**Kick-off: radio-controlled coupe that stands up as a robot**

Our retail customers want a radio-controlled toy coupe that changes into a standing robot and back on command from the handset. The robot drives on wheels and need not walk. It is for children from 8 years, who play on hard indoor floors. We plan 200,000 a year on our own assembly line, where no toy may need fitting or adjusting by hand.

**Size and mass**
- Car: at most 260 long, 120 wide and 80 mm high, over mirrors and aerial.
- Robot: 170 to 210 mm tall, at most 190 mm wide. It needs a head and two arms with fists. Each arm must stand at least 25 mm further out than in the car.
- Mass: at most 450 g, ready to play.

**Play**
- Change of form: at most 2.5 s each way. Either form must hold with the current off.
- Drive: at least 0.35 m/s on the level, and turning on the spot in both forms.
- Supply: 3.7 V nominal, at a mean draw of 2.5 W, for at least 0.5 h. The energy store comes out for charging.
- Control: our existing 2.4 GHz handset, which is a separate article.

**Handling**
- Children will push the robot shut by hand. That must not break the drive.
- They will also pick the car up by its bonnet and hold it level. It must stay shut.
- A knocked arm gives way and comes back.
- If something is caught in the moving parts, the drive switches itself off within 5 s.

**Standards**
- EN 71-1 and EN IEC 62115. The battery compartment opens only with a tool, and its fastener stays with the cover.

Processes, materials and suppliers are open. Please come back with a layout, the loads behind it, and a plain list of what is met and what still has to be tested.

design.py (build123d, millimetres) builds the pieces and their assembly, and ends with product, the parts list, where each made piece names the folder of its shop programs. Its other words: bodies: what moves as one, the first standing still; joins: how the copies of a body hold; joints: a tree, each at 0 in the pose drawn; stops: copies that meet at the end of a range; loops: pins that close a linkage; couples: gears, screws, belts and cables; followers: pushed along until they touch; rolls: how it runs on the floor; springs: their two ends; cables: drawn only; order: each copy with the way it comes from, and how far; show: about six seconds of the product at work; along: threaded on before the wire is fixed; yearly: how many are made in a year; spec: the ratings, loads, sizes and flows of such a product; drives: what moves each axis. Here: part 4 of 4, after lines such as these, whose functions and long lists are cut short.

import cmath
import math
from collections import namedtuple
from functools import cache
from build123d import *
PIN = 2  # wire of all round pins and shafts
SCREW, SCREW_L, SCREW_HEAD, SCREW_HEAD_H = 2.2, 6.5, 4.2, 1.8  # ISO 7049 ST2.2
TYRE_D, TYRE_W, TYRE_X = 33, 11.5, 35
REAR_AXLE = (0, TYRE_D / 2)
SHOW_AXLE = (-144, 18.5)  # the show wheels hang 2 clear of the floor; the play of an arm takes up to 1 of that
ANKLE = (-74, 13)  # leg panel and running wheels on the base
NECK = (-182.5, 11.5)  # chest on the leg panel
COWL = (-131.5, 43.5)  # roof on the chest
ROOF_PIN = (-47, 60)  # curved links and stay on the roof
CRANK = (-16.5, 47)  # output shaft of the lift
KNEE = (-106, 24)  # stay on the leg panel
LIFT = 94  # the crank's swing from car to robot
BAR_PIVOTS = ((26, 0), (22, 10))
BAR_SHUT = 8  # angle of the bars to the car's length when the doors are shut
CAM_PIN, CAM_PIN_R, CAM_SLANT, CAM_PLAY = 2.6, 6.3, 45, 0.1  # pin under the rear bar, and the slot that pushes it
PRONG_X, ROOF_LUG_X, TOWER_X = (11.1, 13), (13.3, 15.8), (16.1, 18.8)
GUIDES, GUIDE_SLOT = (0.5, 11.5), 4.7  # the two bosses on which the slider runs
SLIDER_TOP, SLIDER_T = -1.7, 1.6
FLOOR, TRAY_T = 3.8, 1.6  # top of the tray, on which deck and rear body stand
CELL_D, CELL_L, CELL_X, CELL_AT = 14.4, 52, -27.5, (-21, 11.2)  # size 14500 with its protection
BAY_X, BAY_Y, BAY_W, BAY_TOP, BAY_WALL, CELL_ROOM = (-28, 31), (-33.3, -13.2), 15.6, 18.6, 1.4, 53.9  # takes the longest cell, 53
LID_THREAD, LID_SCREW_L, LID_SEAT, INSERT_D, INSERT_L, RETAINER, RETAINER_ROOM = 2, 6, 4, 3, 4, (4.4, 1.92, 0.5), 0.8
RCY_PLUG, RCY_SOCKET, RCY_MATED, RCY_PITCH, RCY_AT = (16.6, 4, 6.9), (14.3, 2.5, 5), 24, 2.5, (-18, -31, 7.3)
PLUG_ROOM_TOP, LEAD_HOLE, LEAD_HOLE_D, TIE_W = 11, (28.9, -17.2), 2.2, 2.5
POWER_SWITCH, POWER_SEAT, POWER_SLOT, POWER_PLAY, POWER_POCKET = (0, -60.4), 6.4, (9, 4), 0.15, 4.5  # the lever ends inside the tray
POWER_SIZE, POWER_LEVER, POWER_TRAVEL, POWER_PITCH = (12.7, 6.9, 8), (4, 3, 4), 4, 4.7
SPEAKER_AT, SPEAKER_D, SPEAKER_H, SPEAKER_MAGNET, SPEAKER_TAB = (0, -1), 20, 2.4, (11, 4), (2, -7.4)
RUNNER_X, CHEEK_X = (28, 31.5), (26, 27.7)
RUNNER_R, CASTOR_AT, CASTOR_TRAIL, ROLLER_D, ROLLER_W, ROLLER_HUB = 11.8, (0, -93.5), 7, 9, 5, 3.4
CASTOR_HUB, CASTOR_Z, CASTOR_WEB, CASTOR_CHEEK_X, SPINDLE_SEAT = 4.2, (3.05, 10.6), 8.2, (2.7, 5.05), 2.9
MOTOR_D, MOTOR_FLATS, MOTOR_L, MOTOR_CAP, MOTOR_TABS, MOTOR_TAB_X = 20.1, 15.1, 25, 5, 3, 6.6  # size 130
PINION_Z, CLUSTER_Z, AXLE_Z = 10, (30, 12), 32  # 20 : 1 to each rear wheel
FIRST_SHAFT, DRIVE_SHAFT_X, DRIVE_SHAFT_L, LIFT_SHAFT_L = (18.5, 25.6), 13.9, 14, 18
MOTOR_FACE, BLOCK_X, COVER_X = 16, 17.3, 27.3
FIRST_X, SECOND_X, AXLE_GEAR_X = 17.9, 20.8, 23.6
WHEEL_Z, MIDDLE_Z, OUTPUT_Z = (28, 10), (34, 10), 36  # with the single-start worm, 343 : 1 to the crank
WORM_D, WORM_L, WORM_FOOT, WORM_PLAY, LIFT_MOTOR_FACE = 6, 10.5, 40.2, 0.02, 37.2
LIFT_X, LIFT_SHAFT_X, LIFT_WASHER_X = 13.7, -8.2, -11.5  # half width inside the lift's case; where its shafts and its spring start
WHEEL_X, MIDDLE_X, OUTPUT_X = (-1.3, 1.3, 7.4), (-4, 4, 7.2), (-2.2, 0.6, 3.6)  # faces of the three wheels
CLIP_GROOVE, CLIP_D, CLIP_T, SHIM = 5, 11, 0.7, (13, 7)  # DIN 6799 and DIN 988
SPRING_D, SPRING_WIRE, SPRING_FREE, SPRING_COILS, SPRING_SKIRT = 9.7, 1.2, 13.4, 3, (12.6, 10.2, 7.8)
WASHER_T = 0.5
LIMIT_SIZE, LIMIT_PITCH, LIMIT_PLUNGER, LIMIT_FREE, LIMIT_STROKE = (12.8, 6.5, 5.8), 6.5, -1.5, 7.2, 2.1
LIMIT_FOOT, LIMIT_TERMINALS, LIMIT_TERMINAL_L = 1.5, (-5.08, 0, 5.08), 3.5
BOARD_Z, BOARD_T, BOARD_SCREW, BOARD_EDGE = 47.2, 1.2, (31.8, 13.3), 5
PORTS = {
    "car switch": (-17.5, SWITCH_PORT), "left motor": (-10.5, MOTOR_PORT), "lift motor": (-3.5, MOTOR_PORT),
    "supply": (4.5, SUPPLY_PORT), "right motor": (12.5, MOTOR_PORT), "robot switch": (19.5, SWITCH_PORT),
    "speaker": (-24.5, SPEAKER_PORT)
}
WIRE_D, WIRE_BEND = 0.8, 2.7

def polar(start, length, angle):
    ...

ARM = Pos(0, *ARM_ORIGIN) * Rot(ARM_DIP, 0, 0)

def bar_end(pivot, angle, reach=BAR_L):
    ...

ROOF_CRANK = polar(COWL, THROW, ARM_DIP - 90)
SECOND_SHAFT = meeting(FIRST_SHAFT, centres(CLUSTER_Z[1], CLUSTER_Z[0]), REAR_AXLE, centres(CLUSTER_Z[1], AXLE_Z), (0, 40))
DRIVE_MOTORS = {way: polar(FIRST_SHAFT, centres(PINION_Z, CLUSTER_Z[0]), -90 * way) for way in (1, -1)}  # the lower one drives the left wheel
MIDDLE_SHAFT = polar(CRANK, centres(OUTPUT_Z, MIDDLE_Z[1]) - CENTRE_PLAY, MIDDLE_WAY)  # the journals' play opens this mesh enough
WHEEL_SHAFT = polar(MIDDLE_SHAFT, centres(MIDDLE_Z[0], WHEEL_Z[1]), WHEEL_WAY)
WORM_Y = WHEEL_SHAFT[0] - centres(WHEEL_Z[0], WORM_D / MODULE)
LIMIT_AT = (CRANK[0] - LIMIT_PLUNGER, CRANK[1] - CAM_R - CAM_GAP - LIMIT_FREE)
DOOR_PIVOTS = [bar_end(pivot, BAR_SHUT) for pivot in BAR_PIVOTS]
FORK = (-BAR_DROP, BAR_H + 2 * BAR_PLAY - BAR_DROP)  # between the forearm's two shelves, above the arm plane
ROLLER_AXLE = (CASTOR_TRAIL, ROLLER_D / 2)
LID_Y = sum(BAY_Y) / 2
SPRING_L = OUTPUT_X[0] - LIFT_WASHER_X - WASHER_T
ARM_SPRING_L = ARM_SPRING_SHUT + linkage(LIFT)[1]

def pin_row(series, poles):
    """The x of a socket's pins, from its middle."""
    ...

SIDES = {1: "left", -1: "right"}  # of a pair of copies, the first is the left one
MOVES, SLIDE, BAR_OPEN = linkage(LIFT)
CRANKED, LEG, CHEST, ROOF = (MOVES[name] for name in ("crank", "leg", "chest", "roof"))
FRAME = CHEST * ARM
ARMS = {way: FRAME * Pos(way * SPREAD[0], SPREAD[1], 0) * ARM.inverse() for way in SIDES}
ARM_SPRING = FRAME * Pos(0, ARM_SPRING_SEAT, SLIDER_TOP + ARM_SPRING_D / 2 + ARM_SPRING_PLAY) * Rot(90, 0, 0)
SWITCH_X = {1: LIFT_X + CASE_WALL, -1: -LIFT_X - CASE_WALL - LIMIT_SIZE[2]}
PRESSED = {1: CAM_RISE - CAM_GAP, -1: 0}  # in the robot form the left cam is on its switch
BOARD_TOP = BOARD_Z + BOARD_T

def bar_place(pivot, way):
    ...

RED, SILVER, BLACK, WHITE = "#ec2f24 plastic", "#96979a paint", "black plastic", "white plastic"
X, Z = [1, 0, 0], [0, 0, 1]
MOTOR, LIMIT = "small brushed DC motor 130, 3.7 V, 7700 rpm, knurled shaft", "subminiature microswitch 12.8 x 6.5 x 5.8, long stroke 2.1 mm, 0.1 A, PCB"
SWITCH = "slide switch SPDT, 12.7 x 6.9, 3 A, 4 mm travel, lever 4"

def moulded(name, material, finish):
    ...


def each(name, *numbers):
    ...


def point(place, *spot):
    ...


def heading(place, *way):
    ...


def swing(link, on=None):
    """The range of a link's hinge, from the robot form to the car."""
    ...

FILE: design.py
def hinge(name, on, at, axis=X, **words):
    return {"name": name, "type": "hinge", "on": on, "moves": name, "at": at, "axis": axis, **words}


def put(copies, way=None, travel=30, **words):
    return {"put": [copies] if isinstance(copies, str) else copies, **({"from": way, "travel": travel} if way else {}), **words}


def group(name, *steps):
    return {"group": name, "steps": list(steps)}


def lead(colour, *corners):
    """A wire in the base, bent round its corners."""
    spots = [Vector(corner) for corner in corners]
    steps = [(b - a).normalized() for a, b in zip(spots, spots[1:])]
    through = [(spots[0], steps[0])]
    for spot, before, after in zip(spots[1:], steps, steps[1:]):
        reach = WIRE_BEND * math.tan(math.radians(before.get_angle(after) / 2))
        through += [(spot - before * reach, before), (spot + after * reach, after)]
    through.append((spots[-1], steps[-1]))
    return {
        "d": WIRE_D, "finish": f"{colour} plastic",
        "through": [["base", [round(v, 2) for v in spot], [round(v, 3) for v in way]] for spot, way in through]
    }


def port(name, hand, y=-1):
    """The last bend of a wire, and its end in an outer pole of a plug on the board."""
    middle, (series, poles) = PORTS[name]
    x, z = middle + hand * pin_row(series, poles)[-1], BOARD_TOP + series.high / 2
    return (x, y, z), (x, BOARD_EDGE - series.out, z)


def leads():
    # two wires each for motors, limit switches, cell and speaker; then the flying lead and the supply through its switch
    wires, over_bay, (plug_x, plug_y, plug_z) = [], BAY_TOP + BAY_WALL + 1, RCY_AT
    tab_end, tab_z = MOTOR_L + MOTOR_TABS - MOTOR_FACE, LIFT_MOTOR_FACE - MOTOR_L - MOTOR_TABS
    flying = {}
    for way, name in SIDES.items():
        (y, z), end, row = DRIVE_MOTORS[way], -way * tab_end, LIMIT_AT[1] - LIMIT_FOOT - LIMIT_TERMINAL_L + 0.7
        wires.append(lead("red", (end + way, y - MOTOR_TAB_X - 0.2, z), (end + way, 4.6, z), *port(f"{name} motor", way)))
        wires.append(
            lead(
                "black", (end, y + MOTOR_TAB_X, z), (end - way * 2.9, y + MOTOR_TAB_X, z), (end - way * 2.9, 4.6, z),
                *port(f"{name} motor", -way)
            )
        )
        # yellow on a limit switch's common terminal, the end one on its plunger's side; white on the middle one, which is normally open
        x, switch = SWITCH_X[way] + LIMIT_SIZE[2] / 2, "robot switch" if way > 0 else "car switch"
        common, inside = LIMIT_AT[0] + LIMIT_TERMINALS[0], x - way * 2
        wires.append(
            lead("yellow", (x - way * 0.5, common + 0.25, row), (inside, common + 4, row), (inside, -6.8, row), *port(switch, -way, -5))
        )
        wires.append(lead("white", (x + way * 0.5, LIMIT_AT[0] + 0.25, row), (x + way * 2, -6.8, row), *port(switch, way, -5)))
        x, pole = way * MOTOR_TAB_X, port("lift motor", way)
        wires.append(
            lead(
                "red" if way > 0 else "black", (x, WORM_Y, tab_z), (x, WORM_Y, tab_z - 3), (way * 14.2, -38, tab_z - 3),
                (way * 14.2, -38, over_bay), (way * 14.2, -29, over_bay), (pole[0][0], -4, over_bay), *pole
            )
        )
        x, z, lane = LEAD_HOLE[0], plug_z + way * RCY_PITCH / 2, 0.45 * way
        wires.append(
            lead(
                "red" if way > 0 else "black", (CELL_X + CELL_L, CELL_AT[0], z + 3), (x, CELL_AT[0], z + 3), (x, plug_y, z),
                (plug_x + RCY_MATED, plug_y, z)
            )
        )
        y, low = -27.3 - lane, 6.1 + lane
        flying[way] = [
            (plug_x, plug_y, z), (plug_x - 8, plug_y, z), (plug_x - 8, y + 1, low - 1.6), (plug_x, y, low), (x, y, low),
            (x, LEAD_HOLE[1] - lane, low), (x, LEAD_HOLE[1] - lane, over_bay + 5)
        ]
        (x, y, z), end = port("speaker", way)
        tab = (way * SPEAKER_TAB[0], SPEAKER_AT[1] + SPEAKER_TAB[1], FLOOR + SPEAKER_H + 0.4)
        wires.append(lead("blue", tab, (*tab[:2], over_bay + 3), (lane - 11, -3, 30), (lane - 12, -3, 42), (x, y - 1.5, z), end))
    (_, switch_y), row = POWER_SWITCH, POWER_SEAT + POWER_SIZE[2] + 2.2
    minus, plus = port("supply", 1), port("supply", -1)
    wires.append(
        lead("black", *flying[-1], (24, -12, over_bay + 5), (minus[0][0], -9, over_bay + 5), (minus[0][0], -3, over_bay + 5), *minus)
    )
    wires.append(
        lead(
            "red", *flying[1], (LEAD_HOLE[0], -27, over_bay + 5), (28.5, -37, row), (28.5, -50, row), (13, -55.4, row),
            (0, -55.4, row), (0, switch_y + 0.2, row)
        )
    )
    wires.append(
        lead(
            "red", (POWER_PITCH + 0.6, switch_y, row + 0.5), (12.6, switch_y, row + 0.5), (12.6, -54, row + 2), (12.6, -37, row + 2),
            (12.6, -31, over_bay + 2), (plus[0][0], -10, over_bay + 2), (plus[0][0], -4, over_bay + 2), *plus
        )
    )
    return wires


UP = heading(FRAME, 0, 0, 1)
DOWN = heading(FRAME, 0, 0, -1)
BAR_SWING = round(BAR_OPEN - BAR_SHUT, 2)
BOARD_SOCKETS = [*each("Socket", 1, 2, 3), "Supply socket-1", *each("Switch socket", 1, 2), "Speaker socket-1"]
BOARD_PLUGS = [*each("Plug", 1, 2, 3), "Supply plug-1", *each("Switch plug", 1, 2), "Speaker plug-1"]
bodies = {
    "base": ["Tray-1"],
    "lift": ["Output shaft-1", "Left link-1", "Right link-1", "Clutch disc-1", "Clutch spring-1", "Spring washer-1", "Clutch clip-1"],
    "clutch": ["Output gear-1"],
    "roof": ["Roof-1", "Roof pin-1", "Head-1", "Head screw-1", *each("Cowl pin", 1, 2), "Crank pin-1"],
    "chest": [
        "Chest frame-1", "Hood-1", "Grille-1", *each("Frame screw", 1, 2, 3, 4), "Neck pin-1",
        *each("Slider washer", 1, 2), *each("Slider screw", 1, 2), "Arm spring-1"
    ],
    "legs": ["Leg panel-1"],
    "stay": ["Stay-1", *each("Knee pin", 1, 2)],
    "slider": ["Slider-1"],
    "middle gear": ["Middle gear-1"],
    "worm wheel": ["Worm wheel-1"],
    "worm": ["Worm-1", "Motor shaft-3"],
    "power": ["Power lever-1"],
    "castor": ["Castor-1"],
    "roller": ["Castor roller-1", "Castor pin-1"],
}
joints = [
    hinge("lift", "base", [0, *CRANK], range=[0, LIFT]),
    hinge("roof", "lift", point(ROOF, 0, *ROOF_PIN), range=swing("roof", "crank")),
    hinge("chest", "roof", point(ROOF, 0, *COWL), range=swing("chest", "roof")),
    hinge("legs", "base", [0, *ANKLE], range=swing("leg")),
    hinge("stay", "legs", point(LEG, 0, *KNEE), range=swing("stay", "leg")),
    {
        "name": "slider", "type": "slide", "on": "chest", "moves": "slider", "at": point(FRAME, 0, GUIDES[0], SLIDER_TOP),
        "axis": heading(FRAME, 0, 1, 0), "range": [0, round(SLIDE, 2)]
    },
    # once it has slid off the clutch's teeth, the output gear also turns on its shaft
    {
        "name": "clutch", "type": "slide", "on": "lift", "moves": "clutch", "at": [OUTPUT_X[0], *CRANK], "axis": [-1, 0, 0],
        "range": [0, round(SPRING_L - SPRING_SKIRT[2], 2)]
    },
    hinge("middle gear", "base", [0, *MIDDLE_SHAFT]),
    hinge("worm wheel", "base", [0, *WHEEL_SHAFT]),
    hinge("worm", "base", [0, WORM_Y, LIFT_MOTOR_FACE], Z),
    hinge("castor", "base", [*CASTOR_AT, CASTOR_Z[1]], Z),
    hinge("roller", "castor", point(Pos(*CASTOR_AT), 0, *ROLLER_AXLE)),
    {
        "name": "power", "type": "slide", "on": "base", "moves": "power", "at": [*POWER_SWITCH, POWER_SEAT], "axis": X,
        "range": [0, POWER_TRAVEL], "holds_by": ["Power switch-1", "Power lever-1"]
    },
]
loops = [
    {"between": ["legs", "chest"], "at": point(LEG, 0, *NECK), "axis": X},
    {"between": ["stay", "roof"], "at": point(ROOF, 0, *ROOF_PIN), "axis": X},
    # this slot has one wall, the slider's prong, which the arm spring keeps on the crank pin
    {"between": ["slider", "roof"], "type": "slot", "at": point(ROOF, sum(PRONG_X) / 2, *ROOF_CRANK), "axis": X, "along": UP},
]
couples = [
    {"follows": "middle gear", "drive": "lift", "ratio": -OUTPUT_Z / MIDDLE_Z[1], "between": ["Middle gear-1", "Output gear-1"]},
    {
        "follows": "worm wheel", "drive": "middle gear", "ratio": -MIDDLE_Z[0] / WHEEL_Z[1],
        "between": ["Worm wheel-1", "Middle gear-1"]
    },
    {"follows": "worm", "drive": "worm wheel", "ratio": WHEEL_Z[0], "between": ["Worm-1", "Worm wheel-1"]},
]

joins = [
    ["Spoiler-1", "Rear body-1", "glue"],
    ["Grille-1", "Hood-1", "glue"],
    ["Roof pin-1", "Roof-1", "press"],
    ["Head-1", "Roof-1", "glue"],
    ["Crank pin-1", "Roof-1", "press"],
    ["Neck pin-1", "Chest frame-1", "press"],
    ["Ankle pin-1", "Deck-1", "press"],
    ["Castor spindle-1", "Deck-1", "press"],
    ["Castor pin-1", "Castor roller-1", "press"],
    ["Clutch disc-1", "Output shaft-1", "press"],
    ["Clutch clip-1", "Clutch disc-1", "snap"],
    ["Lid insert-1", "Tray-1", "press"],
    ["Lid washer-1", "Lid screw-1", "press"],
    ["Cell socket-1", "Lead plug-1", "press"],
    ["Speaker-1", "Tray-1", "glue"],
    ["Left drive case-1", "Right drive case-1", "press"],
    ["Worm-1", "Motor shaft-3", "press"],
    *[[f"Tyre-{k}", f"Rim-{k}", "snap"] for k in range(1, 5)],
    *[[shaft, "Right lift case-1", "press"] for shaft in each("Lift shaft", 1, 2)],
    *[[copy, "Board-1", "solder"] for copy in BOARD_SOCKETS],
    *[[*pair, "press"] for pair in zip(BOARD_PLUGS, BOARD_SOCKETS)],
]
# A motor stalls at 2 mN m. That is 0.029 N m at a rear wheel, and 0.16 N m at the crank, where the worm loses most of it.
# So a finger in the linkage stalls the lift, which times out after 3 s; the clutch gives way only to a hand.
# The crank runs free at 135 degrees a second, and gives 0.085 N m at 60. At the start the figure's weight takes 0.12 N m,
# of which the arm spring bears 0.07.
drives = [{"joint": "lift", "by": ["Motor-3", "Motor shaft-3"], "rated": 0.085, "peak": 0.16, "speed": 60}]
followers, arm_steps, half_steps, gearbox_steps, arm_fitting, switch_steps = [], [], [], [], [], []
for k, (way, name) in enumerate(SIDES.items(), 1):
    hand, out, inward, arm = name.capitalize(), [way, 0, 0], [-way, 0, 0], ARMS[way]
    turning = sorted([0, way * BAR_SWING])
    (front_x, front_v), (rear_x, rear_v) = DOOR_PIVOTS
    cam_x, cam_v = bar_end(BAR_PIVOTS[1], BAR_OPEN, CAM_PIN_R)
    bodies |= {
        f"{name} wheel": [f"Half axle-{k}", f"Axle gear-{k}", f"Rim-{k}", f"Tyre-{k}"],
        f"{name} second gear": [f"Cluster gear-{k + 2}"],
        f"{name} first gear": [f"Cluster gear-{k}"],
        f"{name} rotor": [f"Motor shaft-{k}", f"Pinion-{k}"],
        f"{name} running wheel": [f"Running wheel-{k}"],
        f"{name} plunger": [f"Limit plunger-{k}"],
        f"{name} rear bar": [f"Rear bar-{k}", f"Bar pin-{k + 2}"],
        f"{name} front bar": [f"Front bar-{k}", f"Bar pin-{k}"],
        f"{name} arm": [f"{hand} forearm-1", f"{hand} door-1", *each("Door screw", k, k + 2)],
        f"{name} show wheel": [f"Rim-{k + 2}", f"Tyre-{k + 2}", f"Wheel pin-{k}"],
    }
    joints += [
        hinge(f"{name} wheel", "base", [way * TYRE_X, *REAR_AXLE]),
        hinge(f"{name} second gear", "base", [way * SECOND_X, *SECOND_SHAFT]),
        hinge(f"{name} first gear", "base", [way * FIRST_X, *FIRST_SHAFT]),
        hinge(f"{name} rotor", "base", [way * MOTOR_FACE, *DRIVE_MOTORS[way]]),
        hinge(f"{name} running wheel", "base", [way * RUNNER_X[0], *ANKLE]),
        {
            "name": f"{name} plunger", "type": "slide", "on": "base", "moves": f"{name} plunger",
            "at": [SWITCH_X[way] + LIMIT_SIZE[2] / 2, CRANK[0], LIMIT_AT[1] + LIMIT_FREE], "axis": [0, 0, -1],
            "range": [-PRESSED[way], LIMIT_STROKE - PRESSED[way]]
        },
        hinge(f"{name} rear bar", "chest", point(bar_place(BAR_PIVOTS[1], way), 0, 0, 0), UP, range=turning),
        hinge(f"{name} front bar", "chest", point(bar_place(BAR_PIVOTS[0], way), 0, 0, 0), UP, range=turning),
        hinge(f"{name} arm", f"{name} rear bar", point(arm * ARM, way * rear_x, rear_v, sum(FORK) / 2), DOWN, range=turning),
        hinge(f"{name} show wheel", f"{name} arm", point(arm, way * TYRE_X, *SHOW_AXLE)),
    ]
    loops += [
        {
            "between": ["slider", f"{name} rear bar"], "type": "slot",
            "at": point(FRAME, way * cam_x, cam_v, SLIDER_TOP - SLIDER_T / 2), "axis": UP,
            "along": heading(FRAME, *polar((0, 0), 1, 90 - way * CAM_SLANT), 0)
        },
        {"between": [f"{name} front bar", f"{name} arm"], "at": point(arm * ARM, way * front_x, front_v, sum(FORK) / 2), "axis": UP},
    ]
    couples += [
        {
            "follows": f"{name} second gear", "drive": f"{name} wheel", "ratio": -AXLE_Z / CLUSTER_Z[1],
            "between": [f"Cluster gear-{k + 2}", f"Axle gear-{k}"]
        },
        {
            "follows": f"{name} first gear", "drive": f"{name} second gear", "ratio": -CLUSTER_Z[0] / CLUSTER_Z[1],
            "between": [f"Cluster gear-{k}", f"Cluster gear-{k + 2}"]
        },
        {
            "follows": f"{name} rotor", "drive": f"{name} first gear", "ratio": -CLUSTER_Z[0] / PINION_Z,
            "between": [f"Pinion-{k}", f"Cluster gear-{k}"]
        },
    ]
    followers.append({"joint": f"{name} plunger", "between": [f"Limit plunger-{k}", f"{hand} link-1"], "toward": -1})
    drives.append(
        {"joint": f"{name} wheel", "by": [f"Motor-{k}", f"Motor shaft-{k}"], "rated": 0.01, "peak": 0.029, "speed": 1500}
    )
    joins += [[a, b, "press"] for a, b in (
        (f"Pinion-{k}", f"Motor shaft-{k}"), (f"Axle gear-{k}", f"Half axle-{k}"), (f"Rim-{k}", f"Half axle-{k}"),
        (f"Rim-{k + 2}", f"Wheel pin-{k}"),
        (f"Drive shaft-{k}", f"{hand} drive case-1"), (f"Drive shaft-{k + 2}", f"{hand} drive case-1"),
        (f"{hand} link-1", "Output shaft-1"), (f"Limit switch-{k}", f"{hand} lift case-1"),
        (f"Knee pin-{k}", "Stay-1"), (f"Cowl pin-{k}", "Roof-1"),
        (f"Bar pin-{k}", f"Front bar-{k}"), (f"Bar pin-{k + 2}", f"Rear bar-{k}"),
    )]
    # A pinion is pressed on while its motor's tail lies open, so that an anvil backs the rotor's shaft.
    half_steps.append(group(
        f"{name} drive half", put(f"{hand} drive case-1"), put([f"Motor-{k}", f"Motor shaft-{k}"], inward, 32),
        put(f"Pinion-{k}", out, 14)
    ))
    gearbox_steps += [
        put(each("Drive shaft", k, k + 2), out, 16), put(f"Cluster gear-{k}", out, 14), put(f"Cluster gear-{k + 2}", out, 14),
        group(f"{name} axle", put(f"Half axle-{k}"), put(f"Axle gear-{k}", inward, 16)), put(f"@{name} axle", out, 18),
        put(f"{hand} drive cover-1", out, 22), put(each("Cover screw", k, k + 2), out, 12),
    ]
    arm_steps += [
        group(f"{name} show wheel", put(f"Rim-{k + 2}"), put(f"Tyre-{k + 2}", inward, 14)),
        group(
            f"{name} arm", put(f"{hand} forearm-1"), put(f"{hand} door-1", out, 20),
            put(each("Door screw", k, k + 2), inward, 20), put(f"Wheel pin-{k}", inward, 14), put(f"@{name} show wheel", out, 20)
        ),
    ]
    arm_fitting += [put(f"Cowl pin-{k}", out, 40), put(f"@{name} arm", out, 30), put(each("Bar pin", k, k + 2), DOWN, 30)]
    switch_steps.append(put([f"Limit switch-{k}", f"Limit terminals-{k}", f"Limit plunger-{k}"], out, 30))

product = {
    "name": "Transforming robot car",
    "yearly": 200000,
    "pieces": {
        **{name: words for part in (
            *(moulded(name, "ABS", RED) for name in (
                "Hood", "Chest frame", "Roof", "Left door", "Right door", "Left forearm", "Right forearm",
                "Deck", "Rear body", "Spoiler")),
            *(moulded(name, "PA6-GF30", RED) for name in ("Left link", "Right link", "Stay", "Front bar", "Rear bar")),
            moulded("Slider", "acetal (POM)", RED),
            *(moulded(name, "ABS", SILVER) for name in ("Leg panel", "Head")),
            *(moulded(name, "ABS", BLACK) for name in ("Grille", "Tray", "Battery lid", "Running wheel")),
            *(
                moulded(f"{hand} {name}", "PA6", BLACK)
                for name in ("drive case", "drive cover", "lift case")
                for hand in ("Left", "Right")
            ),
            *(
                moulded(name, "acetal (POM)", WHITE)
                for name in (
                    "Pinion", "Cluster gear", "Axle gear", "Worm", "Worm wheel", "Middle gear", "Output gear", "Clutch disc",
                    "Castor", "Castor roller"
                )
            ),
            moulded("Rim", "ABS", "#9c9ea2 plastic"),
            moulded("Tyre", "TPE", "black rubber"),
        ) for name, words in part.items()},
        **{name: {"folder": folder, "material": "cold-heading steel C10C", "finish": "nickel"} for folder, names in {
            "short_pin": ("Knee pin", "Cowl pin"), "arm_pin": ("Wheel pin",), "bar_pin": ("Bar pin", "Castor pin"),
            "spindle": ("Castor spindle",), "neck_pin": ("Neck pin",), "crank_pin": ("Crank pin",),
            "ankle_pin": ("Ankle pin",), "half_axle": ("Half axle",)}.items() for name in names},
        "Roof pin": {"folder": "roof_pin", "material": "bolt steel 23MnB4", "finish": "nickel"},
        "Arm spring": {"folder": "arm_spring", "material": "spring steel", "finish": "steel"},
        "Output shaft": {"folder": "output_shaft", "material": "steel C45", "finish": "nickel"},
        "Clutch spring": {"folder": "clutch_spring", "material": "spring steel", "finish": "steel"},
        "Board": {"folder": "board", "material": "FR4", "finish": "green plastic"},
        **{
            f"{use} screw": {"bought": f"TAPPING {SCREW}x{SCREW_L}"}
            for use in ("Tray", "Board", "Cover", "Foot", "Case", "Frame", "Slider", "Head", "Door")
        },
        "Drive shaft": {"bought": f"ISO2338 {PIN}x{DRIVE_SHAFT_L}"},
        "Lift shaft": {"bought": f"ISO2338 {PIN}x{LIFT_SHAFT_L}"},
        "Lid screw": {"bought": f"ISO7045 M{LID_THREAD}x{LID_SCREW_L}"},
        "Lid insert": {"bought": f"INSERT M{LID_THREAD}x{INSERT_L}"},
        "Lid washer": {"bought": "nylon retaining washer for M2, 4.4 x 0.5", "material": "PA6", "finish": WHITE, "grams": 0.007},
        "Spring washer": {"bought": "shim ring 7 x 13 x 0.5, steel, DIN 988", "material": "steel", "finish": "steel", "grams": 0.37},
        "Clutch clip": {"bought": f"DIN6799 {CLIP_GROOVE}"},
        "Slider washer": {"bought": "ISO7089 M2.5"},
        "Motor": {"bought": MOTOR, "material": "steel", "finish": "zinc steel", "grams": 16.6},
        "Motor shaft": {"bought": MOTOR, "material": "steel", "finish": "steel", "grams": 0.27},
        "Limit switch": {"bought": LIMIT, "material": "pbt", "finish": BLACK, "grams": 0.45},
        "Limit plunger": {"bought": LIMIT, "material": "pbt", "finish": "red plastic", "grams": 0.01},
        "Limit terminals": {"bought": LIMIT, "material": "brass", "finish": "silver-plated", "grams": 0.066},
        "Power switch": {"bought": SWITCH, "material": "zinc steel", "finish": "zinc steel", "grams": 1.54},
        "Power lever": {"bought": SWITCH, "material": "pom", "finish": BLACK, "grams": 0.3},
        "Cell": {
            "bought": "lithium-ion cell 14500, 3.7 V, 0.5 Ah, with protection board, thermistor and leads", "material": "steel",
            "finish": "blue plastic", "grams": 19
        },
        "Speaker": {"bought": "loudspeaker 20 x 4, 32 ohm, 0.5 W", "material": "steel", "finish": "zinc steel", "grams": 2.4},
        "Lead plug": {"bought": "JST RCY connector plug SYP-02T, 2 poles, 3 A", "material": "PA6", "finish": "red plastic", "grams": 0.4},
        "Cell socket": {"bought": "JST RCY connector socket SYR-02T, 2 poles, 3 A", "material": "PA6", "finish": "red plastic", "grams": 0.25},
        "Lead tie": {"bought": "cable tie 2.5 wide, as strain relief", "material": "PA6", "finish": WHITE, "grams": 0.03},
        "Socket": {"bought": "JST S2B-PH-K connector socket, 2 poles, 2 A", "material": "PA6", "finish": WHITE, "grams": 0.15},
        "Plug": {"bought": "JST PHR-2 connector plug, 2 poles, 2 A", "material": "PA6", "finish": WHITE, "grams": 0.12},
        "Supply socket": {"bought": "JST S3B-PH-K connector socket, 3 poles, 2 A", "material": "PA6", "finish": WHITE, "grams": 0.2},
        "Supply plug": {"bought": "JST PHR-3 connector plug, 3 poles, 2 A", "material": "PA6", "finish": WHITE, "grams": 0.17},
        "Switch socket": {"bought": "Molex PicoBlade 53048-0310 connector socket, 3 poles, 1 A", "material": "PA6", "finish": WHITE, "grams": 0.09},
        "Switch plug": {"bought": "Molex PicoBlade 51021-0300 connector plug, 3 poles, 1 A", "material": "PA6", "finish": WHITE, "grams": 0.05},
        "Speaker socket": {"bought": "Molex PicoBlade 53048-0210 connector socket, 2 poles, 1 A", "material": "PA6", "finish": WHITE, "grams": 0.07},
        "Speaker plug": {"bought": "Molex PicoBlade 51021-0200 connector plug, 2 poles, 1 A", "material": "PA6", "finish": WHITE, "grams": 0.04},
    },
    "bodies": bodies,
    "joins": joins,
    "joints": joints,
    "loops": loops,
    "couples": couples,
    "followers": followers,
    "drives": drives,
    "stops": [
        {"joint": "lift", "at": 0, "between": ["Leg panel-1", "Deck-1"]},
        {"joint": "lift", "at": LIFT, "between": ["Left link-1", "Tray-1"]},
    ],
    "springs": [
        {
            "copy": "Clutch spring-1", "from": ["lift", [LIFT_WASHER_X + WASHER_T, *CRANK]],
            "to": ["clutch", [OUTPUT_X[0], *CRANK]]
        },
        {
            "copy": "Arm spring-1", "from": ["chest", point(ARM_SPRING, 0, 0, 0)],
            "to": ["slider", point(ARM_SPRING, 0, 0, ARM_SPRING_L)]
        },
    ],
    "rolls": {
        "along": [0, -1, 0], "wheels": [["left wheel", "Tyre-1"], ["right wheel", "Tyre-2"], ["roller", "Castor roller-1"]]
    },
    # Supply rails:
    #   VBAT, 3.7 V, 2 A at most: cell, Cell socket-1, Lead plug-1, power switch, Supply plug-1. It feeds the three transistor bridges and the speaker.
    #     The cell is unplugged and charged outside the toy, on its USB lead.
    #   +3V3, 40 mA: regulator U3 on the board. It feeds the controller and the 2.4 GHz receiver.
    # Loads and inputs, each on two wires of 26 AWG; a stalled motor takes 0.6 A:
    #   left wheel's motor: Q2 to Q5, Plug-1      lift motor: Q6 to Q9, Plug-2      right wheel's motor: Q10 to Q13, Plug-3
    #   limit switch of the car form: controller, Switch plug-1      limit switch of the robot form: controller, Switch plug-2
    #   speaker, 0.1 A: transistor Q1, Speaker plug-1
    # A limit switch trips about 15 degrees before the end; the controller then runs on at half power for 0.5 s, onto the stop.
    # There is no brake, encoder or stop button: the worm holds the lift, and the power switch cuts all drives.
    "cables": leads(),
    "order": [
        *half_steps,
        group("rear gearbox", put("@left drive half"), put("@right drive half", [-1, 0, 0], 32), *gearbox_steps),
        group("lift motor", put(["Motor-3", "Motor shaft-3"]), put("Worm-1", Z, 10)),
        group("clutch",
              put("Clutch disc-1"), put("Output shaft-1", X, 42), put("Output gear-1", [-1, 0, 0], 32),
              put("Clutch spring-1", [-1, 0, 0], 26), put("Spring washer-1", [-1, 0, 0], 16), put("Clutch clip-1", [0, -1, 0], 12)),
        group("lift gearbox",
              put("Right lift case-1"), put(each("Lift shaft", 1, 2), X, 12), put("@clutch", X, 40),
              put("@lift motor", X, 40), put("Worm wheel-1", X, 32), put("Middle gear-1", X, 32),
              put("Left lift case-1", X, 32), put(each("Case screw", 1, 2, 3), X, 32),
              *switch_steps),
        group("board", put("Board-1"), put(BOARD_SOCKETS, Z, 8)),
        group("hood", put("Hood-1"), put("Grille-1", heading(FRAME, 0, 1, 0), 6)),
        group(
            "roof", put("Roof-1"), put("Head-1", heading(ROOF, 0, 0, -1), 20), put("Head screw-1", heading(ROOF, 0, 0, -1), 20),
            put("Crank pin-1", X, 35)
        ),
        group("legs", put("Leg panel-1"), put("Stay-1", [0, 1, 0], 15), put("Knee pin-1", X, 30), put("Knee pin-2", [-1, 0, 0], 30)),
        *arm_steps,
        group("figure",
              put("Chest frame-1"), put("Arm spring-1", DOWN, 15), put("Slider-1", DOWN, 25),
              put(each("Slider washer", 1, 2), DOWN, 15), put(each("Slider screw", 1, 2), DOWN, 20),
              put("@legs", [0, 0, -1], 20), put("Neck pin-1", X, 30),
              put([*each("Front bar", 1, 2), *each("Rear bar", 1, 2)], UP, 25), put("@hood", UP, 50),
              put(each("Frame screw", 1, 2, 3, 4), DOWN, 30),
              put("@roof", path=[heading(FRAME, 0, 0, 4.2), [0, 9, 0], [0, 20, 130]]),
              *arm_fitting),
        group("left wheel", put("Rim-1"), put("Tyre-1", [-1, 0, 0], 14)),
        group("right wheel", put("Rim-2"), put("Tyre-2", X, 14)),
        group("castor", put("Castor-1"), put("Castor roller-1", [0, 0, -1], 10), put("Castor pin-1", X, 12)),
        group("cell connector", put("Lead plug-1"), put("Cell socket-1", X, 10)),
        group("lid", put("Battery lid-1"), put("Lid washer-1", Z, 5)),
        put("Tray-1"),
        put("Lid insert-1", [0, 0, -1], 10),
        put(["Power switch-1", "Power lever-1"], Z, 50),
        put("Lead tie-1", Z, 40),
        put("Speaker-1", Z, 50),
        put("@rear gearbox", Z, 60),
        put("@lift gearbox", Z, 50),
        put(each("Foot screw", *range(1, 9)), Z, 60),
        put("@board", Z, 25),
        put(each("Board screw", 1, 2), Z, 20),
        put(BOARD_PLUGS, path=[[0, -5.5, 0], [0, 0, 20]]),
        put("Left link-1", X, 45),
        put("Right link-1", [-1, 0, 0], 45),
        put("Deck-1", Z, 90),
        put("Rear body-1", path=[[0, 34, 0], [0, 0, 90]]),
        put(each("Tray screw", *range(1, 9)), [0, 0, -1], 42),
        put("Spoiler-1", Z, 30),
        put("@left wheel", X, 20),
        put("@right wheel", [-1, 0, 0], 20),
        put(each("Running wheel", 1, 2), Z, 60),
        put("@figure", Z, 90),
        put("Ankle pin-1", [-1, 0, 0], 85),
        put("Roof pin-1", X, 80),
        put("@castor", [0, 0, -1], 15),
        put("Castor spindle-1", [0, 0, -1], 15),
        put("@cell connector", [0, 0, -1], 20),
        put("Cell-1", [0, 0, -1], 20),
        put(
            "@lid", turn={"at": [BAY_X[1] + BAY_WALL, LID_Y, FLOOR], "axis": [0, 1, 0], "angle": -15},
            path=[[-4, 0, -1.2], [0, 0, -10]]
        ),
        put("Lid screw-1", [0, 0, -1], 12),
    ],
    "show": [
        {"move": {"roll": 80}, "seconds": 1},
        {"move": {"lift": LIFT}, "seconds": 1.6},
        {"move": {"roll": -80}, "seconds": 1.5},
        {"move": {"lift": 0}, "seconds": 1.6},
        {"move": {"roll": 0}, "seconds": 0.8},
    ],
    "spec": {"grams": 330, "volts": 3.7, "watts": 2.5, "run_hours": 0.5},
}
